**Product: benchtop soldering robot with two tables**

**Who needs it**
- Contract electronics assemblers who solder connectors and other through-hole parts by hand today.
- One operator runs each robot. He loads one table while the robot solders on the other.
- Their own technicians install and repair it.

**Work**
- Tip reach: 500 mm across, 300 mm front to back, 100 mm up and down, and a full turn about the vertical.
- Speed: 500 mm/s level, 250 mm/s vertical, 300°/s turning.
- Load: 10 kg on each table, 3.5 kg on the tool mount.
- The tip returns to a taught joint within ±0.1 mm.
- The iron can be set from upright to 30° without teaching the joints again.
- No more than 5 N on a pad.
- Tip up to 450 °C, cleaned automatically.

**Must fit**
- Existing fixtures: M4 screws on a 25 mm grid, two 4 mm pins 300 mm apart, lowest joint 20 mm above the table.
- Solder wire of 0.6 to 1.2 mm on 1 kg spools (86 mm across, 75 mm wide, 19 mm bore), fed at up to 50 mm/s.
- 230 V mains, about 500 W. Shop air at 5 bar through 8 mm tube.
- A bench place 1,000 mm wide and 750 mm deep, with 1,100 mm of height, all motion included. 80 kg at most.

**Safety and surroundings**
- Indoors, with flux fume and solder splashes.
- An emergency stop ends motion, heat and air. Releasing it restarts nothing.
- Tip to earth: under 2 ohm.
- Customers fit guarding to suit their line.

**Business**
- 300 a year, at a middle price. Cost matters, but a robot that loses its place costs the customer more.
- The maker builds bench automation. There is no money for plastic moulds, and its press brake can't close a channel that is deeper than it is wide.

The designer's answer:

## What the strokes and loads ask for

A loaded table moves about 14 kg: 10 kg of work, a 2.5 kg plate, and its saddle and guide blocks. The head with its load is about 13 kg. I ramp at 2 m/s², which reaches 500 mm/s in 0.25 s. That takes 28 N and 26 N, and I allow 50 N with friction and cable drag. At most 6 kg moves vertically, or 59 N.

## What moves, and what stands still

| Choice | Taken | Rejected, and why |
|---|---|---|
| Front-to-back motion | Each table slides under a fixed bridge | Moving bridge: it would sweep over the table being loaded |
| Bridge | Beam on two columns | One column with an arm: the same section bends 16 times as far (L³/3 against L³/48) |
| Level drives | Toothed belt, 60 mm a turn | Screw of 10 mm lead: 3,000 rpm at 500 mm/s, against 500 rpm |
| Iron's tilt | Arc centred on the tip | Pivot 185 mm above the tip: 10° moves the tip 32 mm |

The strokes set the sizes. The carriage is 100 long, and each end needs 2 of clearance, an 8 buffer and a 10 post. So the beam is 500 + 100 + 40 = 640, and two 30 columns make the base 700 wide. The same sum with a 148 saddle gives table covers 488 long on a base 510 deep.

## One belt drive, used four times

X and both Y axes each have a 1.2 N m stepper, a 20-tooth 3M pulley, a 15 mm belt and a tensioner. Holding force is 1.2 N m / 9.55 mm = 125 N, and I rate it at 60 %, 75 N. With 40 N in each run, a 50 N pull still leaves 15 N in the slack run.

Each table has one 20 mm rail with two blocks. Its saddle is a U that reaches round a fixed cover, so the rail stays covered. X has two 15 mm rails 64 apart. Taking all 13 kg at the tool axis, 119 mm ahead of the block faces, gives 15 N m, or about 120 N on each of four blocks, besides 32 N of plain weight.

Z has a finer belt, 40 mm a turn, for 110 N rated. A tension spring relieves its motor. Without power the iron would sink on to the work, so this motor has a brake: 1.3 N m / 6.37 mm = 204 N, enough even if the spring breaks.

## Keeping the tip in place while it turns and tilts

The tip is 386 mm below the lower spindle bearing, and the two bearings are 50 apart. Play of 0.01 mm at the upper one would move the tip by 0.08 mm. A wave spring therefore preloads both 6003 bearings.

A 0.42 N m motor drives the spindle 3:1, for 0.75 N m rated. If all 3.5 kg sat 80 mm off the axis, reaching 300°/s in 0.2 s would take 0.59 N m.

A full turn leaves no room for a fixed stop, so a dog tips over as the vane passes and stops it at 183° each way. This keeps the leads from winding up.

The tilt plate's tongue runs in the arc's groove, and its two studs go into any neighbouring pair of five holes, which covers 0 to 35°. The iron floats 5 mm on a small rail. A spring bears about half its weight, leaving 2 to 3 N on the pad.

## Feeding soft wire

The 16 mm roller feeds 50 mm a turn and pushes with 0.25 N m / 8 mm = 31 N. That could fold thin wire, so nozzles reach to 5.5 mm from the nip on both sides. A wheel on an encoder, turned by the wire, reports a jam or an empty spool.

## Frame and pieces

The sheet base carries no axis. Beds and columns stand on a welded tube frame whose seats are milled, drilled and reamed after welding, since welding would pull finished seats out of line. Dowels and sleeves then locate beds and columns.

| Pieces | Material | Process | What it asks of the shape |
|---|---|---|---|
| Shell, pan, drawer, hood, controller | DC01, 1.5 mm | Laser, bend, powder | Clinch nuts, open seams |
| Frame | S235 tube and angle | Sawn, welded, milled | Spare metal on seats |
| Columns, beam, beds, table covers | 6063-T6 | Extruded, then milled or drilled | Constant section; slots and screw ports come free |
| Tables, saddles, carriage, slide, brackets | 6061-T6 | Milled | Few clampings |
| Spindle shaft | 303 stainless | Turned, seats ground | Relief beside the thread |
| Feed roller | 420 stainless | Turned, hardened, bore ground | Plain bore |

Extrusion dies pay at 300 beams and 600 columns a year. The head cover is 135 deep and 116 wide, too deep a channel for the brake. Its left side is folded to 85 and completed with a welded strip.

Motors, rails, belts, pulleys, bearings, drag chain, switches, supplies and the iron are bought, so no moulds are needed.

## Power, stop and leads

The drives may draw 10 A at 24 V, and the heater takes 150 W. Together that is 390 W, too much for one 350 W supply. The heater has its own supply and controller on the left column.

The stop button opens a relay with force-guided contacts. The relay cuts drive power, brake current, both air valves and the heater permit, and stays off until a separate button is pressed. Without current, the main air valve after the regulator shuts off the supply and vents the lines to cleaner and iron. The tip cleaner's valve alone would let the iron's cooling air flow on through its 0.5 mm orifice.

The head's leads from the base climb inside the right column, run through the beam and cross to the head in a drag chain. The iron's leads continue in a conduit.

## Assembly and service

1. Finish the frame, then bolt on both table drives with their belts tensioned.
2. Lower the shell over them; add saddles, covers and tables.
3. Bolt on the complete bridge, then fit the pan and the electrics drawer.
4. Build Z and the spindle on the carriage; add hood, chain and head cover.
5. Add iron, feeder and heater controller.

The drawer slides out to the rear on cable loops, with the robot still on its feet.

## Check against the brief

| Target | Verdict |
|---|---|
| 500 × 300 × 100 mm, full turn | Strokes met, full reach missed. The first 20 mm at the left lies over the tip cleaner, where Z comes fully down only at the end of X with the iron turned to −90°. Just beside it, an iron or needle that leans to the left can meet the cleaner's box. When idle, the whole cleaner must sink below the table tops, clear of fixtures that overhang there, and it must stay where it is on a stop. Its tall valve has to stand elsewhere, as the side tube is only 80 mm under the deck; room for the lift, and for rising past such a fixture, has to be worked out |
| Speeds with 10 and 3.5 kg | To be tested: the steppers must still give their force at 500 rpm |
| Joint 20 mm above table | Met: 15.5 mm |
| Upright to 30° | Range met: 0 to 35°. To be tested that the tip stays put, as the tongue has 0.03 mm of play. Full turn missed at 30° and the left end of X: the iron's plug and lead meet the left column when they point at it. The iron needs a shorter angled plug, its lead held close to the bracket; whether both then clear column and hub has to be worked out |
| 5 N on a pad | To be tested; the nut sets 1 to 4 N |
| ±0.1 mm | To be tested |
| Fixtures, spool, 230 V, 8 mm air tube | Met: M4 threads 25 mm apart, 4 mm holes 300 mm apart, 18.9 mm spindle with 75 mm for the spool, 230 V supplies, 8 mm port |
| Wire 0.6 to 1.2 mm, 50 mm/s | The narrowest bore, 1.3 mm in the needle, and the speed, 50 mm a turn at 60 rpm, suit; feeding to be tested |
| Bench space | Depth and height met: about 640 of 750 and 925 of 1,100 mm, with leads and table travel. Width is about 950 of 1,000 mm with the tilted iron, whose free lead has to be measured through a full turn |
| 80 kg | Estimated at 65 kg; to be weighed |
| 450 °C, tip cleaning, 500 W, earth under 2 ohm | To be tested |
| Stop ends motion, heat and air | Motion, heat and air to be tested, after two changes. With its drive cut, a loaded table coasts 175 mm (14 kg at 500 mm/s against 10 N of friction), so the drivers must brake it before a delayed relay cuts them. Heat ends only by the heater board's transistor, which can fail shorted, so a relay must break the heater's 24 V. The main air valve stops the iron's cooling air too, so the hot handle has to be tested without it |
| Flux fume and splashes | To be tested |
| Loading one table during work | Open: on its way to the cleaner the iron crosses the left table's rear edge, even with that table fully forward. The customer's guarding must keep hands out there |
| Middle price | Not costed; pieces, dies and encoders have to be priced before release |

**Weak spots**
- No axis has a position encoder, so lost steps show only at the next homing. X, both Y, Z and R need encoders, and drivers that halt the robot on a lost step; this adds cost and makes the motors longer, so the frame must be taller, as the Y motors hang only 6.5 mm above the drawer's drivers, and beam hatch, hood and drag chain must make room. Friction of 10 N alone leaves 0.015 mm of error (9.55 mm × 10/125, divided by 50 rotor teeth).
- The columns are only 30 mm thick along X. At 50 N a plain 30 × 120 × 3 box pair sways 0.016 mm with rigid feet (12EI/L³ each, L = 420 mm), and 0.06 mm with hinged ones. So the controller waits after each level move before the tip touches a pad; a trial has to set how long.
- The beam's two 13 mm slots stay open to fume; they need brush strips that let the carriage's arms pass.
- The rubber buffers need a full-speed crash test.

**Next**
1. Draw the changes named above: the model below has none of them yet.
2. Stall each axis, press the stop, and turn the tilted iron at the left end.
3. Release only then, and once every open test above is passed.

design.py (build123d, millimetres) builds the pieces and their assembly, and ends with product, the parts list, where each made piece names the folder of its shop programs. Its other words: bodies: what moves as one, the first standing still; joins: how the copies of a body hold; joints: a tree, each at 0 in the pose drawn; stops: copies that meet at the end of a range; loops: pins that close a linkage; couples: gears, screws, belts and cables; followers: pushed along until they touch; springs: their two ends; cables: drawn only; order: each copy with the way it comes from, and how far; show: about six seconds of the product at work; pushed: stays until it is moved on; carries: the load of its use; yearly: how many are made in a year; spec: the ratings, loads, sizes and flows of such a product; drives: what moves each axis; tools: tool points with their payload. Part 1 of 5:

FILE: design.py
"""Benchtop soldering robot with two tables: X 500, Y1 and Y2 300, Z 100, R 360 degrees, and a wire feed."""
import math
from functools import cache

from build123d import *


# ---- Shop standards
SHEET, BEND, FILM, BOARD = 1.5, 1.5, 0.5, 1.6  # steel sheet and its inside radius, overlay film, circuit board
LEAD_IN, SEAM, END_THREAD = 0.4, 0.4, (6, 14)  # chamfer at a fit, gap between covers, M6 in the end of a turned piece
PITCH = {3: 0.5, 4: 0.7, 5: 0.8, 6: 1, 8: 1.25}
CLEAR = {3: 3.4, 4: 4.5, 5: 5.5, 6: 6.6, 8: 9}
COUNTERBORE = {3: 6.1, 4: 7.6, 5: 9.5}
CLINCH_HOLE = {3: 4.2, 4: 5.4}
NEST = 0.6  # play a side between nested sheet pieces before coating; the screws close it by springing the outer piece's long leg, with 7 to 25 N
FACING_STOCK, EDGE = 0.5, 0.25  # what the mill takes off a seat, and off an edge that a hand meets


def grid(us, vs):
    return [(u, v) for u in us for v in vs]


def pair(half, middle=0):
    return (middle - half, middle + half)


def row(count, pitch, middle=0):
    return [middle + (k - (count - 1) / 2) * pitch for k in range(count)]


def moved(points, *origins):
    return [(u + a, v + b) for a, b in origins for u, v in points]


def polar(radius, angle):
    """A point at that angle from the upright, positive to the right."""
    return (radius * math.sin(math.radians(angle)), radius * math.cos(math.radians(angle)))


# ---- Base: x from the middle, y from the front face, z from the pan's underside
BASE_W, BASE_D, BASE_H = 700, 510, 133
FOOT_D, FOOT_H, PAD_H = 36, 25, 5  # the feet go on through the pan to the frame
DECK = PAD_H + FOOT_H + BASE_H
PAN_X, PAN_REAR = BASE_W / 2 - SHEET - NEST, BASE_D - SHEET - NEST
DRAWER_W, DRAWER_FRONT, DRAWER_REAR, DRAWER_TOP, DRAWER_LIP = 536, 32, BASE_D + SHEET, 2 * SHEET, 12
DRAWER_WALL, DRAWER_WAY, LEDGE = (580, 129), (540, 108), 18  # its rear wall, its opening in the shell, and what it rides on
SIDE_SCREWS = grid(row(3, 225, BASE_D / 2), [14])
REAR_SCREWS = grid(row(3, 260), [119]) + grid(pair(280), [25])
SIDE_TUBE, SIDE_WALL, SIDE_X, SIDE_Y, SIDE_MITRE = 50, 3, 295, (34, 500), 35  # welded frame
PAN_SCREWS_Y, FRAME_EARTH_X = (140, 480), 280
CROSS_TUBE, CROSS_WALL, CROSS_HALF, CROSS_Y = 40, 5, 307, (90, 465)
DECK_TUBE, DECK_WALL, DECK_TUBE_X, DECK_TUBE_Y = (20, 40), 2, row(3, 215), (50, 485)
ANGLE_H, ANGLE_W, ANGLE_T, ANGLE_L, ANGLE_FACED = 80, 40, 8, 112, 1
FOOT_Y = (50, 430)
PANEL_X, PANEL_Z, STRIP_X, STRIP_Y = (129, 279.8), (12, 109), (280, 334), 195
SWITCH_X = sum(STRIP_X) / 2
ROCKER_AT, ROCKER_CUT = (SWITCH_X, 54), (22, 30)  # KCD4 panel cut-out
STOP_AT, DECK_BUTTONS = (SWITCH_X, 155), grid([SWITCH_X], (63, 110))
START_BUTTONS = grid((206, 246), [37])
DSUB_AT, DSUB_SCREWS, DSUB_BODY, DSUB_CUT = (157, 37), grid(pair(12.5), [0]), (19.3, 10.7), (20.5, 11.6)  # DE-9, IEC 60807-3
READOUT_AT, READOUT = (167, 87), (37.6, 19)
JOG_KEYS = [(205, 91), (207, 77), (222, 84), (222, 70), (237, 77)]
MODE_KEYS = [(252, 84), (252, 70), (155, 67), (179, 67)]
PANEL_BOARD_AT, PANEL_BOARD, PANEL_BOARD_HOLES = (204, 81), (140, 54), grid(pair(66), pair(23)) + [(-8, -23), (18, 23)]
MOTION_BOARD_AT, MOTION_BOARD, MOTION_BOARD_HOLES = (-65, 90), (150, 90), grid(row(3, 70), pair(40))
STANDOFF_H = 8
DRIVERS, DRIVER_HOLES = grid(row(3, 130, -57), pair(65, 265)), grid(pair(56), [0])
SUPPLY_AT, SUPPLY_HOLES, SUPPLY_THREAD = (205, 300), grid(pair(25), pair(75)), 3  # LRS-350: screws go in 3 at most
RELAY_AT, LIMITER_AT, EAR_HOLES = (205, 145), (135, 140), grid(pair(24), [0])
DRIVE_FUSES, LOGIC_FUSES, FUSE_WAYS = (72, 110), (135, 80), row(6, 10)
RELAY, LIMITER, FUSE_BLOCK, TERMINALS = (38, 44, 26), (36, 20, 16), (40, 66, 14), (40, 24, 16)
INLET_AT, INLET_CUT = (225, 27), (47, 28)  # IEC 60320 C14 with fuse drawer
PAN_EARTH, DECK_EARTH, DRAWER_EARTH, LINK_AT = (285, 18), (SWITCH_X, 28), (245, 432), (-90, 30)
LOOP_TIE, LOOP_D, MAINS_TIES, MAINS_D = (122, 385), 32, grid([286], (235, 380)), 12  # where the drawer's service loops are tied
FAN_AT, FAN_HOLES = (0, 70), grid(pair(25), pair(25))
REGULATOR_AT, REGULATOR_HOLES, AIR_IN_AT = (-230, 74), grid(pair(12), [0]), (-150, 30)
MAIN_AIR_AT = (AIR_IN_AT[0], REGULATOR_AT[1])  # level with the regulator's outlet, and above the tube's way in
TEE_AT, TEE_D, TEE_ARM, TEE_HOLES = (AIR_IN_AT[0], 425), 11.5, 19, grid([-8.5], pair(8.5))
GROMMET_HOLE, CABLE_HOLE, RIM_SLOT = 9, 16, 6

# ---- Belt drive, shared by X, Y1, Y2 and Z: x along the travel, z from the motor's face
FLOOR, CARRIER, CARRIER_T = 6, 36, 8  # the bed's face, the carriage's underside, its thickness
BELT_W, BELT_Z, BACK_3M, BACK_2GT = 15, 22, 1.3, 0.6  # the backs are the belts without their teeth
PULLEY_3M, PULLEY_2GT, PULLEY_60 = 18.34, 12.22, 37.69  # over the teeth: 20 x 3M, 20 x 2GT, 60 x 2GT
PULLEY_HUB, MOTOR_ROOM = 7.5, 60
NEMA23, NEMA23_HOLES, NEMA23_PILOT, NEMA23_FLANGE = 56.4, grid(pair(23.57), pair(23.57)), 38.1, 5  # NEMA 23 face
NEMA17, NEMA17_HOLES, NEMA17_PILOT = 42.3, grid(pair(15.5), pair(15.5)), 22  # NEMA 17 face
IDLER_H, IDLER_FLANGE, IDLER_BORE, PIN_D, PIN_L, PIN_HEAD = 18, 23, 11, 4.995, 24.5, (7.5, 1.5)
SLIDER_T, SLIDER_X, SLIDER_SLOTS = 6, (-11, 15), grid([0], pair(17))
ANCHOR_X, ANCHOR_W, ANCHOR_HOLES = 24, 10, grid([0], pair(7.5))
CLAMP_L, CLAMP_T, CLAMP_PLATE, CLAMP_SCREWS = 28, 10, 2, grid(pair(10.5), pair(10.5))
CLAMP_HOLES = grid(pair(4.5), [-CLAMP_T / 2])
SENSOR_HOLES, SENSOR_LEAD, FLAG_HOLES, FLAG_Y = grid([-11], pair(3.5)), (-28, 0), grid([0], (10, 17)), -47.5
MGN15_HOLES, MGN15_H, MGN15_BLOCKS = grid(pair(10), pair(12.5)), 16, pair(27.5)  # MGN15C block
HGH20_HOLES, HGH20_BLOCKS = grid(pair(18), pair(16)), pair(39)  # HGH20CA block
MGN9_HOLES = grid(pair(8), pair(7.5))  # MGN9H block
# Rail: width, height, screw, counterbore's depth, hole. Block: length, width, underside, top, screw, its depth.
HGR20, MGN15, MGN9 = (20, 17.5, 5, 8.5, CLEAR[5]), (15, 10, 3, 4.5, 3.5), (9, 6.5, 3, 3.5, CLEAR[3])
HGH20CA, MGN15C, MGN9H = (77.5, 44, 4.6, 30, 5, 6), (42, 32, 4, MGN15_H, 3, 4), (40, 20, 2, 10, 3, 3)
RIDGE, RIDGE_W, RAIL_EDGE = CARRIER - MGN15_H, 16, 2  # each axis has a rail on a milled seat, against a milled edge so wide and high
B695, B623, B6003 = (5, 13, 4), (3, 10, 4), (17, 35, 10)  # bearings: bore, outside, width
TIGHT = 0.01  # an N7 housing, or an undersize reamed hole, is so much under its nominal size
DOWEL_PRESS, DOWEL_SLIP, DOWEL_DEPTH, DOWEL_SLOT_L = 4 - 2 * TIGHT, 4.02, 7, 6
BUMPER_ROW = row(3, 23)  # the rubber buffers at each end of X and Y

# ---- Y axes, in the drive's frame (+x to the front)
Y_CENTRE, Y_AT, Y_RANGE = 122, 105, (-45, 255)  # the tip covers 150 to each side of a table's middle
BED_L, BED_W, BED_RIB, RIB_W = 472, 148, 8.5, 16
BED_BOLTS = grid([BASE_D / 2 - y for y in CROSS_Y], pair(68))
BED_DOWEL = (8.5, -68)  # from the middle of each cross tube
BED_DOWELS = moved([BED_DOWEL], *grid([BASE_D / 2 - y for y in CROSS_Y], [0]))
Y_MOTOR, Y_IDLER, Y_SENSOR = (-159, 46), (207, 46), (Y_AT - Y_RANGE[0], FLAG_Y)
Y_RAIL_L, Y_RAIL_HOLES = 460, grid(row(8, 60), [0])
Y_CLAMP = (23.5, Y_MOTOR[1] + PULLEY_3M / 2)
SADDLE_L, SADDLE_W, SADDLE_H, RISER = 148, 194, 20, 14
TABLE_L, TABLE_W, TABLE_T, TABLE_R, TABLE_BACK = 330, 230, 12, 4, 33
TABLE_SCREWS, TABLE_DOWELS = grid(pair(60), pair(90)), grid([0], pair(90))
TABLE_SOCKET, TABLE_SLOT = moved(TABLE_DOWELS, (TABLE_BACK, 0))  # one dowel places the table, the other only keeps it from turning
COVER_L, COVER_W, COVER_T, END_H, END_T, END_HOLES = 488, 160, 3, 16, 10, grid([0], pair(60))
END_X, END_BUMPERS = (COVER_L - END_T) / 2, grid(BUMPER_ROW, [8])  # the buffers meet the saddle 2 past its travel, and can give 4

# ---- Gantry and X axis
COLUMN_W, COLUMN_D, COLUMN_TOP, WALL = 30, 120, 724, 3
COLUMN_PAD, COLUMN_PADS, COLUMN_SLEEVE, SLEEVE_IN = (22, 29, 3), grid([-4], pair(37)), (8.4, 10, 12), 4
ANGLE_TOP = DECK - SHEET - ANGLE_FACED
COLUMN_Z = ANGLE_TOP + COLUMN_PAD[2]  # the columns stand on the frame, just clear of the deck
COLUMN_H = COLUMN_TOP - COLUMN_Z
COLUMN_X, COLUMN_Y = (BASE_W - COLUMN_W) / 2, BASE_D - COLUMN_D / 2
COLUMN_SLOTS, COLUMN_PORTS = pair(30), grid([0], (-44, -30, 30, 44))
COLUMN_BOLTS = moved(COLUMN_PORTS, *grid(pair(COLUMN_X), [COLUMN_Y]))
RISER_WAY = (15, 36)  # the harness's way into a column
BEAM_L, BEAM_Y, BEAM_Z = BASE_W - 2 * COLUMN_W, 443, 653
BEAM_UP, BEAM_OUT = (-69, 65), (-62, 48)  # bottom and top; rear and front
BEAM_PORTS = grid((-61, 57), (8, -22))
BEAM_COVER_W, BEAM_COVER_T, BEAM_MOUTH = 92, 3, 118
X_AT, X_RANGE, X_RAILS, X_RAIL_L = -240, (-10, 490), pair(32), 600
X_RAIL_HOLES = grid(row(15, 40), [0])
BEAM_DOWELS = grid(X_RAILS, [5])
X_MOTOR, X_IDLER, X_SENSOR, X_CLAMP = (-286, 0), (284, 0), (X_AT + X_RANGE[0], FLAG_Y), (0, PULLEY_3M / 2)
POST_X, POST_COVER_HOLES = (BEAM_L - END_T) / 2, grid([0], pair(16))
POST_H = BEAM_OUT[1] - BEAM_COVER_T - RIDGE
POST_BUMPERS = grid(BUMPER_ROW, [POST_H - 5.5])
HATCH_AT, HATCH_HOLES, HATCH_GLAND = (-262, 0), grid(pair(48), pair(38)), (27, 0)
HATCH_WAY_AT, HATCH_WAY = (HATCH_AT[0] - 7, 0), (110, 64, 6)
ARM_H, ARM_Y, ARM_T = 22, 53, 10
ARM_SCREWS, ARM_DOWELS = grid(pair(38), pair(ARM_Y)), grid([-10], pair(ARM_Y))
CHAIN_PITCH, CHAIN_R, CHAIN_H, CHAIN_W, CHAIN_LINKS, CHAIN_TURN = 33, 48, 25, 42, 20, 42
CHAIN_Y, CHAIN_START, CHAIN_END, CHAIN_HOLES = 481, -195, -230, grid([-27], pair(7))

# ---- Head and Z axis; in the drive's frame +x is down and +y to the right
TOOL_X, TOOL_Y, TIP_Z = -250, 288, 313
HEAD_W, HEAD_D, HEAD_H, HEAD_Y, HEAD_Z, HEAD_BEND, HEAD_LEG = 116, 135, 322, 250, 578, 3, 85
BACK_Y, BACK_T, BACK_HALF, BACK_Z = HEAD_Y + HEAD_D, 10, HEAD_W / 2 - SHEET - 0.1, (585, 898)
BACK_MID = FLOOR - BACK_T / 2
HEAD_SCREWS_Z, HEAD_FLOOR_T, HEAD_FLOOR_SCREWS = (609, 870), 6, pair(38)
Z_CENTRE, Z_RANGE, SLIDE = 744, (-100, 0), 100
Z_MOTOR, Z_RAIL, Z_RAIL_L, Z_RAIL_HOLES = (-76, 24), (50, -15), 200, grid(row(5, 40), [0])
Z_CLAMP = (-21, Z_MOTOR[1] + PULLEY_2GT / 2)
BAR_DOWELS, BRAKE_D, BRAKE_L = grid(pair(60), [0]), 56, 14
Z_IDLER, Z_SENSOR = (124, Z_CLAMP[1] - PULLEY_3M / 2), (26, 46)  # the clamped run is upright
Z_STOP, Z_STOP_HOLES, Z_BUMPER = (-65, -19), grid([0], pair(8)), 30
SPRING_TOP, SPRING_FOOT, SPRING_OFF = (-141, -43), (44, -43), 15  # balance spring
BALANCE_SPRING = (18, 1.6, SPRING_FOOT[0] - SPRING_TOP[0] - 6)  # outside, wire, fitted length
HOOD_D, HOOD_Z, HOOD_WINDOW, HOOD_POSTS = 70, (722, 869), (28, 30), [(-46, 856), (-46, 752), (46, 752)]
HOOD_WAY, CONDUIT_AT, HEAD_STRIP, BACK_WAY, FEED_WAY = (-36, 826), (32, 45), (22, 880), (-22, 858), (22, 770)  # cable ways
HOOD_RELIEF = (10, 6)  # width and height: the hood's left wall passes over the column's cap while the X buffers give
ELBOW = (24, 17)  # the mouth of the conduit's fitting, to the rear and up
SHELF_T, SHELF_X, SHELF_Z, SHELF_SCREWS = 2, 4, BEAM_Z + BEAM_UP[1] + 2 * CHAIN_R, grid(pair(12), [-18])

# ---- R axis: x and y from the tool axis
HOUSING_Z, HOUSING_H, HOUSING_D, HOUSING_BACK, HOUSING_FLANGE = Z_CENTRE - SLIDE / 2, 48, 48, 49, 10
HOUSING_SCREWS, HOUSING_DOWELS, NECK_D, NECK_TOP = grid(pair(36), (9, 34)), grid([12], (9, 39)), 46, 60
SHAFT_D, SHAFT_BORE, SHAFT_Z, SHAFT_END, SHAFT_STEP, SHAFT_RELIEF = 20, 8, (537, 787), 12, 769, (13.4, 757.5, 760)
SHAFT_THREAD, PRESS_SEAT, PUSH_SEAT = 15, B6003[0] + 0.005, B6003[0] - 0.005
KEYWAYS = ((SHAFT_Z[0], 7), (SHAFT_STEP, 6.1))  # for the hub and the flag: open end, and floor from the axis
KEYWAY_L, PRELOAD_H = 11, 1.8
CIRCLIP_GROOVE, CIRCLIP_T = (37, 1.6), 1.5  # DIN 472, 35 x 1.5
CIRCLIP_Z = (B6003[2] + CIRCLIP_T - CIRCLIP_GROOVE[1], NECK_TOP - B6003[2] - CIRCLIP_T)  # the preload holds each circlip on its groove's inner flank
SPACER_D, SPACER_BORE, SPACER_H, SPACER_CUP = 24, SHAFT_THREAD + 0.2, 4.2, (B6003[0] + 0.1, 1.7)
R_FLAG, R_FLAG_Z, R_HOME = 33, NECK_TOP + PRELOAD_H + SPACER_H, -90
DOG_Z, DOG_T, DOG_L, DOG_PIN, DOG_WINDOW = 24, 10, 39, 18, 13
DOG_SWING = 2 * math.degrees(math.asin((DOG_WINDOW - 4) / 4 / DOG_PIN))
R_RANGE, R_MOTOR, R_BELT_Z, R_BELT_W = pair(180), polar(37.8, -45), 781, 6
R_PLATE_Z, R_PLATE_T, R_PLATE_SCREWS = Z_CENTRE + SLIDE / 2, 5, row(3, 27, -15)

# ---- Iron: z along the iron from its tip
TILT, FLOAT = 18, 5
HUB_D, HUB_H, HUB_Z, HUB_FLAT, HUB_SCREWS, HUB_CLAMP, SLIT = 52, 22, 534, 19, pair(9), 17, 1.5
HUB_BORE, HUB_AT, KEY_SLOT = 12, HUB_Z + HUB_H / 2 - TIP_Z, (6, DOWEL_SLIP)
ARC_R, ARC_BAND, ARC_SLOT, ARC_END, ARC_T, ARC_LAP, TILT_T = 185, (172, 208), (-16, 6), 2, 10, 6, 6
STUD_ANGLES = row(5, 6.5, -22.5)  # the two studs go in any neighbouring holes, which gives tilts of 0 to 35 degrees
STUD_HOLES = [polar(ARC_R, a) for a in STUD_ANGLES]
ARC_STUDS = STUD_HOLES[1:3]
TONGUE_R, TONGUE_W, TONGUE_H, TONGUE_PLAY = 177, 4, 2, 0.03
TILT_Y = HUB_FLAT + ARC_LAP
FLOAT_AT, FLOAT_RAIL_L, FLOAT_RAIL_HOLES = (-30, 122), 55, grid(row(3, 20), [0])
IRON_D, HOLDER_X, HOLDER_HALF, HOLDER_Z, HOLDER_SETS = 22, (-42, 15), 15, (105, 145), grid([0], (113, 137))
CAP_Z, CAP_FRONT, CAP_SCREWS = (HOLDER_Z[1] + FLOAT, 161), -8, grid(pair(7, FLOAT_AT[0]), [155])
FLOAT_PIN, FLOAT_ROD, FLOAT_SPRING, AIR_PORT = (FLOAT_AT[0], 9), (FLOAT_AT[0], -1.5), (5, 0.4, 12), (0, 122)
HOLDER_BOND = (-13, 137)  # the bonding lead's screw, in the holder's rear face
COLLAR_Z, COLLAR_H, COLLAR_SCREW, COLLAR_LUG, LINK_T = 77, 14, -27, 7, 3
NEEDLE_ANGLE, NEEDLE_AIM, NEEDLE_HOLD, NEEDLE_PIVOT = -38, 3, 46, 8

# ---- Feeder: x from the side plate's outer face, y from the wire, z from the rollers' nip
FEEDER_AT, WIRE_X, WIRE_TUBE, FEED_PLATE_T = (-337, 330, 651), -60, 3, 6
FEED_BODY, FEED_WALL = ((-48, 0), (-28, 38), (-36, 33)), 5
FEED_BODY_SCREWS, FEED_MOUNT = [(-21, 26), (-21, -29), (31, -29)], grid([50], (60, 90))
ROLLER_D, ROLLER_W, ROLLER_HUB, RIM_W, RIM_EDGE = 16, 6, (12, 8), 5, 0.5
GROOVE, PINCH_GROOVE = (1.5, 1.5), (1.2, 0.4)  # width and depth; wire of 0.6 to 1.2 stands proud of the pinch roller's
FEED_Y, ROLLER_BORE = (ROLLER_D + PINCH_GROOVE[1]) / 2, 5.02
PINCH_Y, LEVER_Y, LEVER_T, GUIDE_Z, GUIDE_SCREWS = FEED_Y - ROLLER_D, -10, 8, 28, (8, 14.5)
PINCH_SPRING, LEVER_HANDLE = (5.6, 0.7, 11), (45, 0)
NOZZLE_L, NOZZLE_BORE, NOZZLE_ROOT, NOZZLE_RELIEF, NOZZLE_MOUTHS = 17.5, 1.6, 6, (3.8, 1.5), (3.5, 2.7)
NOZZLE_NOSE = [(3.2, 0), (5, 2.5), (5, 11.5), (7, 11.5)]  # diameters, back from its point
GUIDE_PLATE, GUIDE_PLATE_SCREWS = ((-87, 0), (8, 16), (33.5, 114)), grid([12], (48, 98))
TOP_ROLLER, JAM_WHEEL, WIRE_POST = (-52.3, 108), (-51, 82), (-51, 47)
JAM_D, JAM_HUB, POST_D, POST_L, POST_GROOVE, POST_SINK = 19, (12, 7), 22, 28, (2, 2.5), 4.5
SPOOL_AT, SPOOL_D, SPOOL_L, SPOOL_OFF, SPINDLE_D, SPINDLE_ROOT = (40, 173), 86, 75, 29, 18.9, 26
FELT_T, DRAG_WASHER, DRAG_SPRING, KEEPER_D, KEEPER_T, KEEPER_SEAT = 2, 1, (22, 0.9, 7), 26, 8, 15.9

# ---- Temperature controller: x from the middle, y from the face, z from the underside
CASE_W, CASE_D, CASE_H, CASE_Y, CASE_Z = 137, 160, 263, 383, 297
CASE_BOLTS = grid([COLUMN_Y - CASE_Y + y for y in COLUMN_SLOTS], (50, 210))
CASE_SCREWS = grid([CASE_W / 2 - 12], pair(45, CASE_D / 2))
LCD_AT, LCD_WINDOW, HEAT_KEYS, HEAT_KEY = (0, 198), (64, 16), grid(row(3, 23), [162]), (16, 14)
FASCIA, FASCIA_Z, CASE_ROCKER, LCD_PINS = 93, 170, (-34, 54), (-12.5, 15.5)
HEAT_BOARD_AT, HEAT_BOARD, HEAT_BOARD_HOLES, HEAT_STANDOFF_H = (0, 170), (110, 100), grid(pair(42), (-42, 3)), 14
CASE_SUPPLY, CASE_INLET, CASE_EARTH, COVER_EARTH = (97, CASE_H / 2), (20, 40), (20, 85), (22, 95)
CASE_SOCKETS = [(35, 225), (0, 225)]  # for the iron, and for the link to the robot

# ---- Tip cleaner: x from the box's middle, y from its front, z from the deck
CLEANER_AT, CLEANER, CLEANER_NOTCH = (-264.5, 275), (50, 120, 88), (30, 32)
MANIFOLD, MANIFOLD_AT = (27, 25), (-38.5, 12.5)
MANIFOLD_FEET, MANIFOLD_SCREWS, VALVE_SCREWS = grid([0], pair(7)), (20, 34), grid([0], pair(9))
AIR_UP, AIR_DOWN, AIR_INLET_Z, PIPE_Z, PIPE_OUT, PIPE_R, PIPE_D = -5, 5, 75, 52, 18, 8, 4
PIPE_X = TOOL_X + X_RANGE[0] - CLEANER_AT[0]
PIPE_SPAN, PIPE_IN = PIPE_X - MANIFOLD_AT[0] - AIR_DOWN, 6
HOSE_AT = (-331, 288)
TRAY_PLAY, TRAY_H, TRAY_GRIP = 0.5, 15, (30, 20)

# ---- Features
CUT = Mode.SUBTRACT
UP, DOWN = (Align.CENTER, Align.CENTER, Align.MIN), (Align.CENTER, Align.CENTER, Align.MAX)
FACING = {"+Z": Rot(), "-Z": Rot(180, 0, 0), "+X": Rot(0, 90, 0), "-X": Rot(0, -90, 0), "+Y": Rot(-90, 0, 0), "-Y": Rot(90, 0, 0)}
MIDDLE = [(0, 0)]


def on(face, level, points=MIDDLE):
    """Places on the face that looks that way, at that level; points give the other two coordinates in order."""
    k = "XYZ".index(face[1])
    return [Pos(*p[:k], level, *p[k:]) * FACING[face] for p in points]


def block(x, y, z, mode=Mode.ADD):
    with Locations((min(x), min(y), min(z))):
        Box(abs(x[1] - x[0]), abs(y[1] - y[0]), abs(z[1] - z[0]), align=Align.MIN, mode=mode)


def boss(places, d, height):
    with Locations(*places):
        Cylinder(d / 2, height, align=UP)


def pad(places, size, height, r=0, mode=Mode.ADD):
    with BuildSketch(*map(Plane, places)) as outline:
        RectangleRounded(*size, r) if r else Rectangle(*size)
    extrude(outline.sketch, height, mode=mode)


def hexagon(places, flats, height, mode=Mode.ADD):
    with BuildSketch(*map(Plane, places)) as outline:
        RegularPolygon(flats / 2, 6, major_radius=False)
    extrude(outline.sketch, height, mode=mode)


def pocket(places, size, depth, r=0):
    pad(places, size, -depth, r, CUT)


def slot(places, length, width, depth, angle=0):
    with BuildSketch(*map(Plane, places)) as outline:
        SlotOverall(length, width, rotation=angle)
    extrude(outline.sketch, -depth, mode=CUT)


def drill(places, d, depth):
    with Locations(*places):
        Cylinder(d / 2, depth, align=DOWN, mode=CUT)


def drill_point(places, d, depth):
    with Locations(*[p * Pos(0, 0, -depth) for p in places]):
        Cone(0, d / 2, 0.3 * d, align=DOWN, mode=CUT)


def funnel(places, d, mouth):
    with Locations(*places):
        Cone(d / 2, mouth / 2, (mouth - d) / 2, align=DOWN, mode=CUT)


def tap(places, size, depth):
    """A blind thread, drilled two and a half pitches deeper."""
    drill(places, size, depth)
    drill(places, round(size - PITCH[size], 1), depth + 2.5 * PITCH[size])


def tap_through(places, size, thickness):
    drill(places, size, thickness)


def seat(places, d, depth):
    """A reamed or bored H7 hole with its lead-in."""
    drill(places, d, depth)
    funnel(places, d, d + 2 * LEAD_IN)


def dowel_socket(places):
    """A blind hole for a 4 mm dowel."""
    seat(places, DOWEL_SLIP, DOWEL_DEPTH)
    drill(places, 3.8, 9)


def counterbore(places, size, sink, thickness):
    drill(places, CLEAR[size], thickness)
    drill(places, COUNTERBORE[size], sink)


def countersink(places, size, thickness):
    drill(places, CLEAR[size], thickness)
    funnel(places, CLEAR[size], 2.24 * size)  # ISO 10642


def turned(profile):
    """A body of revolution about z through (diameter, z)."""
    with BuildSketch(Plane.XZ) as half:
        Polygon(*[(d / 2, z) for d, z in profile], align=None)
    revolve(half.sketch, Axis.Z)


def flange(corner, out, up, length, leg, wing=0, t=SHEET, r=BEND):
    """A right-angle bend and its leg. corner: the middle of the outer corner line; wing: how far the leg runs on to close a corner."""
    section = Plane(corner, x_dir=out, z_dir=Vector(out).cross(Vector(up)))
    with BuildSketch(section) as bend:
        with Locations((-r - t, r + t)):
            Circle(r + t)
            Circle(r, mode=CUT)
            Rectangle(r + t, r + t, align=(Align.MIN, Align.MAX), mode=Mode.INTERSECT)
    extrude(bend.sketch, length / 2, both=True)
    with BuildSketch(section) as flat:
        with Locations((-t, r + t)):
            Rectangle(t, leg - r - t, align=Align.MIN)
    extrude(flat.sketch, length / 2 + wing, both=True)


RIGHT, LEFT, REAR, FRONT, ABOVE, BELOW = (1, 0, 0), (-1, 0, 0), (0, 1, 0), (0, -1, 0), (0, 0, 1), (0, 0, -1)
FOLD = SHEET + BEND


# ======== Base
def panel_openings(level, depth):
    pocket(on("-Y", level, [READOUT_AT]), [v + 0.6 for v in READOUT], depth)
    drill(on("-Y", level, JOG_KEYS + MODE_KEYS), 11.6, depth)
    drill(on("-Y", level, START_BUTTONS), 16.2, depth)
    pocket(on("-Y", level, [DSUB_AT]), DSUB_CUT, depth, 2)
    slot(on("-Y", level, [DSUB_AT]), 2 * DSUB_SCREWS[1][0] + 3.2, 3.2, depth)


def switch_openings(front, top, depth, margin=0):
    pocket(on("-Y", front, [ROCKER_AT]), [v + margin for v in ROCKER_CUT], depth)
    drill(on("+Z", top, [STOP_AT]), 22.3, depth)  # IEC 60947-5-1, 22 mm
    drill(on("+Z", top, DECK_BUTTONS), 19.2, depth)


END_NUTS = grid([x + v for x in pair(Y_CENTRE) for _, v in END_HOLES], pair(END_X, BASE_D / 2))
MANIFOLD_ON_DECK = moved([MANIFOLD_AT], CLEANER_AT)[0]


def make_base_shell():
    w, d = BASE_W - 2 * FOLD, BASE_D - 2 * FOLD
    with BuildPart() as shell:
        pad(on("+Z", BASE_H, [(0, BASE_D / 2)]), (w, d), -SHEET)
        flange((0, 0, BASE_H), FRONT, BELOW, w, BASE_H, FOLD)
        flange((0, BASE_D, BASE_H), REAR, BELOW, w, BASE_H, FOLD)
        for side, way in ((1, "+X"), (-1, "-X")):
            flange((side * BASE_W / 2, BASE_D / 2, BASE_H), (side, 0, 0), BELOW, d, BASE_H, BEND - SEAM)
            slot(on(way, side * BASE_W / 2, SIDE_SCREWS), RIM_SLOT, CLEAR[4], SHEET)  # upright, to suit the welded frame's height
        pocket(on("+Y", BASE_D), (DRAWER_WAY[0], 2 * DRAWER_WAY[1]), SHEET, 5)
        drill(on("+Y", BASE_D, REAR_SCREWS), CLINCH_HOLE[4], SHEET)
        pocket(on("+Z", BASE_H, grid(pair(Y_CENTRE), [BASE_D / 2])), (136, 462), SHEET, 5)  # under the Y covers
        pocket(on("+Z", BASE_H, grid(pair(Y_CENTRE), [BASE_D / 2])), (50, BED_L), SHEET, 2)  # the guide blocks overrun here
        pocket(on("+Z", BASE_H, grid(pair(Y_CENTRE, Y_IDLER[1] - 4), [21])), (22, 14), SHEET, 3)  # a spanner reaches the tension screw
        drill(on("+Z", BASE_H, END_NUTS), CLINCH_HOLE[4], SHEET)
        drill(on("+Z", BASE_H, [DECK_EARTH]), 4, SHEET)
        pocket(on("+Z", BASE_H, grid(pair(COLUMN_X + COLUMN_PADS[0][0]), [COLUMN_Y])), (24, 105), SHEET, 2)  # round the columns' pads
        drill(on("+Z", BASE_H, moved(MANIFOLD_FEET, MANIFOLD_ON_DECK)), CLEAR[4], SHEET)
        drill(on("+Z", BASE_H, [HOSE_AT]), GROMMET_HOLE, SHEET)
        drill(on("-Y", 0, moved(PANEL_BOARD_HOLES, PANEL_BOARD_AT)), CLINCH_HOLE[3], SHEET)
        panel_openings(0, SHEET)
        switch_openings(0, BASE_H, SHEET)
    return shell.part


ELECTRIC_SCREWS = moved(DRIVER_HOLES, *DRIVERS) + moved(EAR_HOLES, RELAY_AT, LIMITER_AT, DRIVE_FUSES, LOGIC_FUSES)
DRAWER_NUTS = ELECTRIC_SCREWS + moved(TEE_HOLES, TEE_AT)


def make_base_pan():
    """A U under the frame. It holds the shell's rim, and the drawer rides on its inner edges."""
    front = SHEET + NEST
    w, d = 2 * (PAN_X - FOLD), PAN_REAR - front - FOLD
    with BuildPart() as pan:
        block(pair(w / 2), (front + FOLD, PAN_REAR), (0, SHEET))
        pocket(on("-Z", 0, [(0, BASE_D)]), (DRAWER_W - 2 * LEDGE, 2 * (BASE_D - DRAWER_FRONT - LEDGE)), SHEET, 8)
        flange((0, front, 0), FRONT, ABOVE, w, 15)
        for side, way in ((1, "+X"), (-1, "-X")):
            flange((side * PAN_X, PAN_REAR - d / 2, 0), (side, 0, 0), ABOVE, d, 24)
            drill(on(way, side * PAN_X, SIDE_SCREWS), CLINCH_HOLE[4], SHEET)
        drill(on("-Z", 0, grid(pair(SIDE_X), FOOT_Y)), FOOT_D + 2, SHEET)
        drill(on("-Z", 0, grid(pair(SIDE_X), PAN_SCREWS_Y)), CLEAR[5], SHEET)
        drill(on("-Z", 0, [PAN_EARTH]), 4, SHEET)
    return pan.part


def make_drawer():
    """It carries the electrics, and slides out to the rear between the side tubes while the robot stands and runs."""
    w, d, middle = DRAWER_W - 2 * FOLD, DRAWER_REAR - DRAWER_FRONT - 2 * FOLD, (DRAWER_FRONT + DRAWER_REAR) / 2
    with BuildPart() as drawer:
        pad(on("+Z", SHEET, [(0, middle)]), (w, d), SHEET)
        flange((0, DRAWER_FRONT, SHEET), FRONT, ABOVE, w, DRAWER_LIP)
        flange((0, DRAWER_REAR, SHEET), REAR, ABOVE, w, DRAWER_WALL[1] - SHEET, (DRAWER_WALL[0] - w) / 2)
        for side in (1, -1):
            flange((side * DRAWER_W / 2, middle, SHEET), (side, 0, 0), ABOVE, d, DRAWER_LIP)
        drill(on("-Z", SHEET, DRAWER_NUTS + moved(MOTION_BOARD_HOLES, MOTION_BOARD_AT)), CLINCH_HOLE[3], SHEET)
        drill(on("-Z", SHEET, moved(SUPPLY_HOLES, SUPPLY_AT)), CLEAR[4], SHEET)
        drill(on("-Z", SHEET, [DRAWER_EARTH]), 4, SHEET)
        slot(on("-Z", SHEET, grid(row(8, 12, -200), [95])), 70, 5, SHEET, 90)  # air inlet
        slot(on("+Y", DRAWER_REAR, moved(grid([0], row(6, 8)), FAN_AT)), 42, 5, SHEET)  # fan outlet
        drill(on("+Y", DRAWER_REAR, moved(FAN_HOLES, FAN_AT) + moved(REGULATOR_HOLES, REGULATOR_AT, MAIN_AIR_AT)), CLEAR[4], SHEET)
        slot(on("+Y", DRAWER_REAR, REAR_SCREWS), RIM_SLOT, CLEAR[4], SHEET, 90)
        drill(on("+Y", DRAWER_REAR, [AIR_IN_AT]), GROMMET_HOLE, SHEET)
        drill(on("+Y", DRAWER_REAR, [LINK_AT]), 16.2, SHEET)  # GX16 socket
        pocket(on("+Y", DRAWER_REAR, [INLET_AT]), INLET_CUT, SHEET)
    return drawer.part


def make_side_tube():
    with BuildPart() as tube:
        with BuildSketch(Plane.XZ.offset(-SIDE_Y[1])):
            RectangleRounded(SIDE_TUBE, SIDE_TUBE, 2 * SIDE_WALL)
            offset(amount=-SIDE_WALL, mode=CUT)
        extrude(amount=SIDE_Y[1] - SIDE_Y[0])
        split(bisect_by=Plane(Pos(0, SIDE_Y[0], -SIDE_TUBE / 2) * Rot(-90 - SIDE_MITRE, 0, 0)))  # clear of the mains switch's plugs and leads
        drill(on("+Z", SIDE_TUBE / 2, [(0, FOOT_Y[1])]), 12, SIDE_WALL)
        drill(on("-Z", -SIDE_TUBE / 2, grid([0], FOOT_Y)), CLEAR[6], SIDE_WALL)
        tap_through(on("-Z", -SIDE_TUBE / 2, grid([0], PAN_SCREWS_Y)), 4, SIDE_WALL)
    return tube.part


BED_SEAT = BED_W + 4


def make_cross_tube():
    top = CROSS_TUBE / 2 - FACING_STOCK
    with BuildPart() as tube:
        with BuildSketch(Plane.YZ):
            RectangleRounded(CROSS_TUBE, CROSS_TUBE, 1.5 * CROSS_WALL)
            offset(amount=-CROSS_WALL, mode=CUT)
        extrude(amount=CROSS_HALF, both=True)
        pocket(on("+Z", CROSS_TUBE / 2, grid(pair(Y_CENTRE), [0])), (BED_SEAT, CROSS_TUBE), FACING_STOCK)
        tap_through(on("+Z", top, [(x + v, 0) for x in pair(Y_CENTRE) for _, v in BED_BOLTS[:2]]), 5, CROSS_WALL)
        seat(on("+Z", top, grid(pair(Y_CENTRE, BED_DOWEL[1]), [-BED_DOWEL[0]])), DOWEL_PRESS, CROSS_WALL)
        tap_through(on("+Z", CROSS_TUBE / 2, [(FRAME_EARTH_X, 0)]), 4, CROSS_WALL)
    return tube.part


def make_deck_tube():
    with BuildPart() as tube:
        with BuildSketch(Plane.XZ.offset(-DECK_TUBE_Y[1])):
            RectangleRounded(*DECK_TUBE, 2 * DECK_WALL)
            offset(amount=-DECK_WALL, mode=CUT)
        extrude(amount=DECK_TUBE_Y[1] - DECK_TUBE_Y[0])
    return tube.part


def make_column_angle():
    bolts = COLUMN_X - CROSS_HALF
    with BuildPart() as angle:
        with BuildSketch(Plane.XZ):
            Rectangle(ANGLE_W, ANGLE_T, align=Align.MIN)
            Rectangle(ANGLE_T, ANGLE_H, align=Align.MIN)
        extrude(amount=ANGLE_L / 2, both=True)
        block((0, ANGLE_W), pair(ANGLE_L / 2), (0, ANGLE_FACED), CUT)
        drill(on("-Z", 0, moved(COLUMN_PORTS, (bolts, 0))), CLEAR[8], ANGLE_T)
        seat(on("-Z", ANGLE_FACED, moved(COLUMN_PORTS[::3], (bolts, 0))), COLUMN_SLEEVE[1] - 2 * TIGHT, SLEEVE_IN)
        pocket(on("-Z", 0, [(bolts - 2.5, 0)]), RISER_WAY, ANGLE_T, 4.5)
    return angle.part


def make_column_pad():
    with BuildPart() as packing:
        pad(on("+Z", 0), COLUMN_PAD[:2], COLUMN_PAD[2], 2)
        drill(on("-Z", 0, moved(COLUMN_PORTS[:2], [-v for v in COLUMN_PADS[0]])), COLUMN_SLEEVE[1] + 0.3, COLUMN_PAD[2])
    return packing.part


def make_foot():
    with BuildPart() as foot:
        Cylinder(FOOT_D / 2, FOOT_H + SHEET, align=UP)
        chamfer(foot.edges().filter_by(GeomType.CIRCLE), 1)
        tap(on("+Z", FOOT_H + SHEET), *END_THREAD)
    return foot.part


def make_panel_overlay():
    with BuildPart() as overlay:
        block(PANEL_X, (-FILM, 0), PANEL_Z)
        panel_openings(-FILM, FILM)
    return overlay.part


def make_switch_overlay():
    with BuildPart() as overlay:
        block(STRIP_X, (FOLD, STRIP_Y), (BASE_H, BASE_H + FILM))
        flange((SWITCH_X, -FILM, BASE_H + FILM), FRONT, BELOW, STRIP_X[1] - STRIP_X[0], BASE_H + FILM - PANEL_Z[0], t=FILM, r=FOLD)
        switch_openings(-FILM, BASE_H + FILM, FILM, 2)
    return overlay.part


def circuit_board(size, holes):
    with BuildPart() as board:
        with BuildSketch():
            Rectangle(*size)
            with Locations(*holes):
                Circle(1.6, mode=CUT)
        extrude(amount=BOARD)
    return board.part


def make_motion_board():
    return circuit_board(MOTION_BOARD, MOTION_BOARD_HOLES)


def make_panel_board():
    return circuit_board(PANEL_BOARD, PANEL_BOARD_HOLES)


def make_heater_board():
    return circuit_board(HEAT_BOARD, HEAT_BOARD_HOLES)


# ======== Pieces that all four belt drives share
def drive_holes(motor, idler, sensor, thickness):
    """What a bed needs for its motor, tensioner and home sensor."""
    seat(on("-Z", 0, [motor]), NEMA23_PILOT + 0.1, FLOOR)
    tap_through(on("+Z", FLOOR, moved(NEMA23_HOLES, motor)), 4, FLOOR)
    tap_through(on("+Z", FLOOR, moved(SLIDER_SLOTS, idler)), 4, thickness)
    tap_through(on("+Z", FLOOR, moved(ANCHOR_HOLES, (idler[0] + ANCHOR_X, idler[1])) + moved(SENSOR_HOLES, sensor)), 3, thickness)


def carrier_holes(clamp, flag_holes):
    """What a carriage needs for its belt block and flag."""
    counterbore(on("+Z", CARRIER_T, moved(CLAMP_HOLES, clamp)), 4, 4.3, CARRIER_T)
    tap_through(on("+Z", CARRIER_T, flag_holes), 3, CARRIER_T)


def make_idler():
    with BuildPart() as idler:
        turned([(IDLER_BORE, 0), (IDLER_FLANGE, 0), (IDLER_FLANGE, 1), (PULLEY_3M, 1), (PULLEY_3M, IDLER_H - 1),
                (IDLER_FLANGE, IDLER_H - 1), (IDLER_FLANGE, IDLER_H), (IDLER_BORE, IDLER_H)])
        seat(on("+Z", IDLER_H) + on("-Z", 0), B695[1] - TIGHT, B695[2])
    return idler.part


def make_idler_pin():
    """It slips through the inner rings and the sleeve between them, and is tight in the slider only, so no pressing goes through the balls."""
    with BuildPart() as pin:
        Cylinder(PIN_D / 2, PIN_L, align=DOWN)
        chamfer(pin.edges().sort_by(Axis.Z)[0], LEAD_IN)
        boss(on("+Z", 0), *PIN_HEAD)
    return pin.part


def make_idler_slider():
    with BuildPart() as slider:
        block(SLIDER_X, pair(22), (0, SLIDER_T))
        fillet(slider.edges().filter_by(Axis.Z), 2)
        slot(on("+Z", SLIDER_T, moved(SLIDER_SLOTS, (1, 0))), 12.5, CLEAR[4], SLIDER_T)  # 5 back to fit the belt, 3 on to tension it
        seat(on("+Z", SLIDER_T), B695[0] - 3 * TIGHT, SLIDER_T)
        tap(on("+X", SLIDER_X[1], [(0, SLIDER_T / 2)]), 3, 9.5)
    return slider.part


def make_tension_anchor():
    with BuildPart() as anchor:
        pad(on("+Z", 0), (ANCHOR_W, 24), SLIDER_T, 1)
        drill(on("+Z", SLIDER_T, ANCHOR_HOLES), CLEAR[3], SLIDER_T)
        drill(on("+X", ANCHOR_W / 2, [(0, SLIDER_T / 2)]), CLEAR[3], ANCHOR_W)
    return anchor.part


def belt_block(pitch, tooth):
    top = CARRIER - BELT_Z
    with BuildPart() as jaw:
        block(pair(CLAMP_L / 2), (-CLAMP_T, 0), pair(top))
        slot(on("+Y", 0, grid(row((CLAMP_L - 1) // pitch, pitch), [0])), BELT_W + tooth, tooth, 0.4 * pitch, 90)  # the belt's teeth lie in these
        tap_through(on("+Y", 0, CLAMP_SCREWS), 3, CLAMP_T)
        tap(on("+Z", top, CLAMP_HOLES), 4, 8)
    return jaw.part


def make_belt_block():
    return belt_block(3, 2)


def make_z_belt_block():
    return belt_block(2, 1.2)


def make_belt_plate():
    with BuildPart() as plate:
        with BuildSketch():
            RectangleRounded(CLAMP_L, 27.5, 2)
            with Locations(*CLAMP_SCREWS):
                Circle(CLEAR[3] / 2, mode=CUT)
        extrude(amount=CLAMP_PLATE)
    return plate.part


def make_home_flag():
    with BuildPart() as flag:
        block(pair(5), (FOLD - SHEET / 2, 21.5), (-SHEET, 0))
        flange((0, -SHEET / 2, 0), FRONT, BELOW, 10, 22)
        drill(on("+Z", 0, FLAG_HOLES), CLEAR[3], SHEET)
    return flag.part


# ======== Y axes
def bed_profile(stock=0):
    """stock: what the extrusion has to spare under its ribs, and on the rail's seat and edge."""
    with BuildSketch(Plane.YZ) as section:
        Rectangle(BED_W, FLOOR, align=(Align.CENTER, Align.MIN))
        with Locations(*grid(row(3, (BED_W - RIB_W) / 2), [0])):
            Rectangle(RIB_W, BED_RIB + stock, align=(Align.CENTER, Align.MAX))
        fillet(section.vertices().filter_by_position(Axis.Y, -1, FLOOR), 0.5)
        with Locations((-HGR20[0] / 2 - RAIL_EDGE, 0)):
            Rectangle(RAIL_EDGE + stock, FLOOR + RAIL_EDGE, align=Align.MIN)
            Rectangle(HGR20[0] + 2 * RAIL_EDGE, FLOOR + stock, align=Align.MIN)
    return section.sketch


def make_y_bed():
    with BuildPart() as bed:
        extrude(bed_profile(), BED_L / 2, both=True)
        pocket(on("-Z", -BED_RIB, [Y_MOTOR]), (MOTOR_ROOM, MOTOR_ROOM), BED_RIB)
        drive_holes(Y_MOTOR, Y_IDLER, Y_SENSOR, FLOOR + BED_RIB)
        drill(on("+Z", FLOOR, moved([SENSOR_LEAD], Y_SENSOR)), GROMMET_HOLE, FLOOR)
        tap_through(on("+Z", FLOOR, Y_RAIL_HOLES), 5, FLOOR + BED_RIB)  # HGR20 rail
        drill(on("+Z", FLOOR, BED_BOLTS), CLEAR[5], FLOOR + BED_RIB)
        seat(on("+Z", FLOOR, BED_DOWELS), DOWEL_SLIP, FLOOR + BED_RIB)
    return bed.part


def make_saddle():
    with BuildPart() as saddle:
        pad(on("+Z", 0), (SADDLE_L, SADDLE_W), SADDLE_H, 2)
        pocket(on("+Z", SADDLE_H), (SADDLE_L, SADDLE_W - 2 * RISER), SADDLE_H - CARRIER_T)
        counterbore(on("+Z", CARRIER_T, moved(HGH20_HOLES, *grid(HGH20_BLOCKS, [0]))), 5, 3, CARRIER_T)
        carrier_holes(Y_CLAMP, moved(FLAG_HOLES, (0, FLAG_Y)))
        tap(on("+Z", SADDLE_H, TABLE_SCREWS), 5, 12)
        seat(on("+Z", SADDLE_H, TABLE_DOWELS), DOWEL_PRESS, SADDLE_H)
    return saddle.part


def make_table():
    with BuildPart() as table:
        with BuildSketch():
            RectangleRounded(TABLE_L, TABLE_W, TABLE_R)
        extrude(amount=TABLE_T)
        chamfer(table.edges().filter_by(Plane.XY), EDGE)
        slot(on("-Z", 0, [TABLE_SLOT]), DOWEL_SLOT_L, DOWEL_SLIP, DOWEL_DEPTH, 90)  # it points at the round socket
        chamfer(table.faces().sort_by(Axis.Z)[0].inner_wires()[0].edges(), LEAD_IN)
        tap_through(on("+Z", TABLE_T, grid(row(12, 25), row(7, 25))), 4, TABLE_T)  # fixture grid
        counterbore(on("+Z", TABLE_T, moved(TABLE_SCREWS, (TABLE_BACK, 0))), 5, 5.5, TABLE_T)
        seat(on("+Z", TABLE_T, grid(pair(150), [0])), 4, TABLE_T)  # fixture dowels
        dowel_socket(on("-Z", 0, [TABLE_SOCKET]))
    return table.part


def y_cover_profile():
    with BuildSketch(Plane.YZ) as section:
        Rectangle(COVER_W, COVER_T, align=(Align.CENTER, Align.MIN))
        with Locations(*grid(pair((COVER_W - COVER_T) / 2), [0])):
            Rectangle(COVER_T, 4, align=(Align.CENTER, Align.MAX))
        fillet(section.vertices(), 0.5)
    return section.sketch


def make_y_cover():
    with BuildPart() as cover:
        extrude(y_cover_profile(), COVER_L / 2, both=True)
        drill(on("+Z", COVER_T, moved(END_HOLES, *grid(pair(END_X), [0]))), CLEAR[4], COVER_T)
    return cover.part


def make_end_block():
    with BuildPart() as end:
        Box(END_T, COVER_W - 2 * COVER_T - 1, END_H, align=UP)
        drill(on("+Z", END_H, END_HOLES), CLEAR[4], END_H)
        tap(on("-X", -END_T / 2, END_BUMPERS), 4, 5.4)  # rubber stops
    return end.part


# ======== Gantry and X axis
def column_profile():
    with BuildSketch() as section:
        RectangleRounded(COLUMN_W, COLUMN_D, 2)
        Rectangle(COLUMN_W - 2 * WALL, COLUMN_D - 2 * WALL, mode=CUT)
        with Locations(*grid(pair(10), COLUMN_SLOTS)):
            Rectangle(7, 16)
        with Locations(*grid([0], COLUMN_SLOTS)):
            Rectangle(14, 6)
        with Locations(*grid([0], pair(COLUMN_D / 2 - 14))):
            Rectangle(4, 24)
        with Locations(*COLUMN_PORTS):
            Circle(6.3)
            Circle(3.4, mode=CUT)
        with Locations(*grid(pair(11), COLUMN_SLOTS)):  # T-slots for slot-6 nuts
            RectangleRounded(4, 11, 0.5, mode=CUT)
        with Locations(*grid(pair(14), COLUMN_SLOTS)):
            Rectangle(3, 6.2, mode=CUT)
    return section.sketch


BEAM_BOLTS = [(BEAM_Y - out - COLUMN_Y, BEAM_Z + up - COLUMN_Z) for up, out in BEAM_PORTS]
COLUMN_DOWELS = [(y, BEAM_Z + up - COLUMN_Z) for up, out in BEAM_DOWELS for y in pair(BEAM_Y - out - COLUMN_Y)]  # for the left and the right side
COLUMN_HOLES = BEAM_BOLTS + [(BEAM_Y - FLOOR - SLIDER_T / 2 - COLUMN_Y, BEAM_Z - COLUMN_Z)]
COLUMN_WAY = 449


def make_column():
    with BuildPart() as column:
        extrude(column_profile(), COLUMN_H)
        tap_through(on("-Z", 0, COLUMN_PORTS), 8, 24)
        seat(on("-Z", 0, COLUMN_PORTS[::3]), COLUMN_SLEEVE[1] + 0.02, 6)
        seat(on("-X", -COLUMN_W / 2, COLUMN_DOWELS), DOWEL_SLIP, WALL)
        drill(on("-X", -COLUMN_W / 2, COLUMN_HOLES), CLEAR[6], WALL)
        drill(on("+X", COLUMN_W / 2, COLUMN_HOLES), 11, WALL)  # for the beam's screws, and the key that tensions the X belt
        pocket(on("-X", -COLUMN_W / 2, [(0, COLUMN_WAY)]), (22, 42), WALL, 4.5)  # the harness's way into the beam
    return column.part

def ridge_section(height, stock=0):
    """The seat of an MGN15 rail with its edge; stock: what both have to spare."""
    edge = MGN15[0] / 2
    Polygon((-RIDGE_W / 2, 0), (edge + RAIL_EDGE, 0), (edge + RAIL_EDGE, height + RAIL_EDGE), (edge - stock, height + RAIL_EDGE),
            (edge - stock, height + stock), (-RIDGE_W / 2, height + stock), align=None)


def beam_profile(stock=0):
    (bottom, top), (rear, front) = BEAM_UP, BEAM_OUT
    with BuildSketch(Plane.YZ) as section:
        with Locations((bottom, rear)):
            RectangleRounded(top - bottom, front - rear, 1.5, align=Align.MIN)
        for start, end in ((rear + WALL, 0), (FLOOR, front - WALL)):  # the motor's hollow and the rails' channel
            with Locations((bottom + WALL, start)):
                RectangleRounded(top - bottom - 2 * WALL, end - start, 1, align=Align.MIN, mode=CUT)
        with Locations((0, front)):
            Rectangle(BEAM_MOUTH, 4 * WALL, mode=CUT)
        with Locations((X_RAILS[1], 0)):
            ridge_section(RIDGE, stock)
        with Locations((X_RAILS[0], 0)):  # the carriage lines the lower rail up with the upper one
            Rectangle(RIDGE_W, RIDGE + stock, align=(Align.CENTER, Align.MIN))
        with Locations((top - 1, rear + 1)):  # thicker under the drag chain, for its screws
            Rectangle(2 * WALL - 1, 36, align=(Align.MAX, Align.MIN))
        with Locations(*BEAM_PORTS):
            RectangleRounded(12, 10, 1)
            Circle(2.5, mode=CUT)
    return section.sketch


CHAIN_WAY = (CHAIN_START - 62, BEAM_Y - CHAIN_Y - 3)


def make_beam():
    dowels = on("+X", BEAM_L / 2, BEAM_DOWELS) + on("-X", -BEAM_L / 2, BEAM_DOWELS)
    with BuildPart() as beam:
        extrude(beam_profile(), BEAM_L / 2, both=True)
        tap_through(on("+X", BEAM_L / 2, BEAM_PORTS) + on("-X", -BEAM_L / 2, BEAM_PORTS), 6, 16)
        drive_holes(X_MOTOR, X_IDLER, X_SENSOR, FLOOR)
        drill(on("-Z", FLOOR, moved(NEMA23_HOLES, X_MOTOR)), 8.4, RIDGE + RAIL_EDGE - FLOOR)  # room for drill and tap
        seat(dowels, DOWEL_PRESS, 9)
        drill_point(dowels, 3.8, 9)
        drill(on("+Z", FLOOR, moved([SENSOR_LEAD], X_SENSOR)), GROMMET_HOLE, FLOOR)
        tap(on("+Z", RIDGE, moved(X_RAIL_HOLES, *grid([0], X_RAILS))), 3, 8)  # MGN15 rails
        tap(on("+Z", RIDGE, grid(pair(POST_X), X_RAILS)), 4, 8)
        pocket(on("-Z", BEAM_OUT[0], [HATCH_WAY_AT]), HATCH_WAY[:2], WALL, HATCH_WAY[2])  # motor hatch
        pocket(on("+Y", BEAM_UP[1], [CHAIN_WAY]), (44, 27), 2 * WALL, 6)  # up into the chain
        drill(on("+Y", BEAM_UP[1], moved(CLAMP_SCREWS, (X_AT, BELT_Z))), 6.5, BEAM_UP[1] - 20)  # a key reaches the belt clamp
        tap_through(on("-Z", BEAM_OUT[0], moved(HATCH_HOLES, HATCH_AT)), 3, WALL)
        tap_through(on("+Y", BEAM_UP[1], moved(CHAIN_HOLES, (CHAIN_START, BEAM_Y - CHAIN_Y))), 4, 2 * WALL)
    return beam.part


def make_beam_cover():
    with BuildPart() as cover:
        Box(BEAM_L - 1, BEAM_COVER_W, BEAM_COVER_T, align=UP)
        countersink(on("+Z", BEAM_COVER_T, moved(POST_COVER_HOLES, *grid(pair(POST_X - 1), [0]))), 3, BEAM_COVER_T)
    return cover.part


def make_cover_post():
    with BuildPart() as post:
        Box(END_T, 78, POST_H, align=UP)
        counterbore(on("+Z", POST_H, grid([0], X_RAILS)), 4, 6, POST_H)
        tap(on("+Z", POST_H, moved(POST_COVER_HOLES, (-1, 0))), 3, 7)
        tap_through(on("-X", -END_T / 2, POST_BUMPERS), 4, END_T)
    return post.part


def make_hatch():
    with BuildPart() as hatch:
        with BuildSketch():
            RectangleRounded(112, 90, 4)
            with Locations(*HATCH_HOLES):
                Circle(CLEAR[3] / 2, mode=CUT)
            with Locations(HATCH_GLAND):
                Circle(6.1, mode=CUT)
        extrude(amount=SHEET)
    return hatch.part


def make_x_carriage():
    with BuildPart() as carriage:
        pad(on("+Z", 0), (SLIDE, 2 * ARM_Y + ARM_T), ARM_H, 1)
        pocket(on("+Z", ARM_H), (SLIDE, 2 * ARM_Y - ARM_T), ARM_H - CARRIER_T)
        counterbore(on("+Z", CARRIER_T, moved(MGN15_HOLES, *grid(MGN15_BLOCKS, X_RAILS))), 3, 3.5, CARRIER_T)
        carrier_holes(X_CLAMP, moved(FLAG_HOLES, (0, FLAG_Y)))
        tap(on("+Z", ARM_H, ARM_SCREWS), 5, 13)
        seat(on("+Z", ARM_H, ARM_DOWELS), DOWEL_PRESS, ARM_H)
    return carriage.part


# ======== Head and Z axis
def from_arms(points):
    return [(Z_CENTRE - BEAM_Z - v, u + X_AT - TOOL_X) for u, v in points]


def from_front(points):
    """(x from the tool axis, height) in the Z drive's frame."""
    return [(Z_CENTRE - z, x) for x, z in points]


HEAD_STRIP_HOLES = moved(EAR_HOLES, HEAD_STRIP)


def make_backplate():
    rear, (bottom, top) = FLOOR - BACK_T, (Z_CENTRE - z for z in BACK_Z)
    with BuildPart() as plate:
        block((top, bottom), pair(BACK_HALF), (rear, FLOOR))
        pocket(on("-Z", rear, [Z_MOTOR]), (MOTOR_ROOM, MOTOR_ROOM), -rear, 5.5)
        drive_holes(Z_MOTOR, Z_IDLER, Z_SENSOR, BACK_T)
        counterbore(on("+Z", FLOOR, from_arms(ARM_SCREWS)), 5, 5.3, BACK_T)
        seat(on("-Z", rear, from_arms(ARM_DOWELS)), DOWEL_SLIP, BACK_T)
        seat(on("+Z", FLOOR, moved(BAR_DOWELS, Z_RAIL)), DOWEL_PRESS, BACK_T)
        tap_through(on("+Z", FLOOR, moved(Z_RAIL_HOLES, Z_RAIL) + from_front(HEAD_STRIP_HOLES)), 3, BACK_T)
        tap_through(on("+Z", FLOOR, moved(Z_STOP_HOLES, Z_STOP) + [SPRING_TOP] + from_front(HOOD_POSTS)), 4, BACK_T)
        drill(on("+Z", FLOOR, from_front([BACK_WAY])), CABLE_HOLE, BACK_T)
        drill(on("+Z", FLOOR, from_arms(moved(CLAMP_HOLES, X_CLAMP))), COUNTERBORE[4], BACK_T)  # the X belt is freed through these
        edge = [(Z_CENTRE - z, BACK_MID) for z in HEAD_SCREWS_Z]
        tap(on("+Y", BACK_HALF, edge) + on("-Y", -BACK_HALF, edge), 3, 8)
        tap(on("-Y", -BACK_HALF, [(Z_CENTRE - FEEDER_AT[2] - z, BACK_MID) for _, z in FEED_MOUNT]), 4, 11)
        tap(on("+X", bottom, grid(HEAD_FLOOR_SCREWS, [BACK_MID])), 4, 8)
    return plate.part


def make_rail_bar():
    with BuildPart() as bar:
        with BuildSketch(Plane.YZ):
            ridge_section(RIDGE - FLOOR)
        extrude(amount=Z_RAIL_L / 2, both=True)
        seat(on("+Z", RIDGE - FLOOR, BAR_DOWELS), DOWEL_SLIP, RIDGE - FLOOR)
        drill(on("+Z", RIDGE - FLOOR, Z_RAIL_HOLES), CLEAR[3], RIDGE - FLOOR)
    return bar.part


def make_stop_block():
    with BuildPart() as stop:
        Box(END_T, 26, CARRIER - FLOOR, align=UP)
        counterbore(on("+Z", CARRIER - FLOOR, Z_STOP_HOLES), 4, 7, CARRIER - FLOOR)
        tap_through(on("+X", END_T / 2, [(0, Z_BUMPER - FLOOR)]), 4, END_T)
    return stop.part


def make_z_slide():
    with BuildPart() as slide:
        pad(on("+Z", 0), (SLIDE, SLIDE), CARRIER_T, 2)
        counterbore(on("+Z", CARRIER_T, moved(MGN15_HOLES, *grid(MGN15_BLOCKS, [Z_RAIL[1]]))), 3, 3.5, CARRIER_T)
        carrier_holes(Z_CLAMP, moved([(u, -v) for u, v in FLAG_HOLES], Z_SENSOR))
        tap_through(on("+Z", CARRIER_T, from_front(moved(HOUSING_SCREWS, (0, HOUSING_Z)))), 5, CARRIER_T)
        seat(on("+Z", CARRIER_T, from_front(moved(HOUSING_DOWELS, (0, HOUSING_Z)))), DOWEL_PRESS, CARRIER_T)
        tap_through(on("+Z", CARRIER_T, [SPRING_FOOT]), 4, CARRIER_T)
        tap(on("-X", -SLIDE / 2, grid(R_PLATE_SCREWS, [CARRIER_T / 2])), 4, 9)
    return slide.part
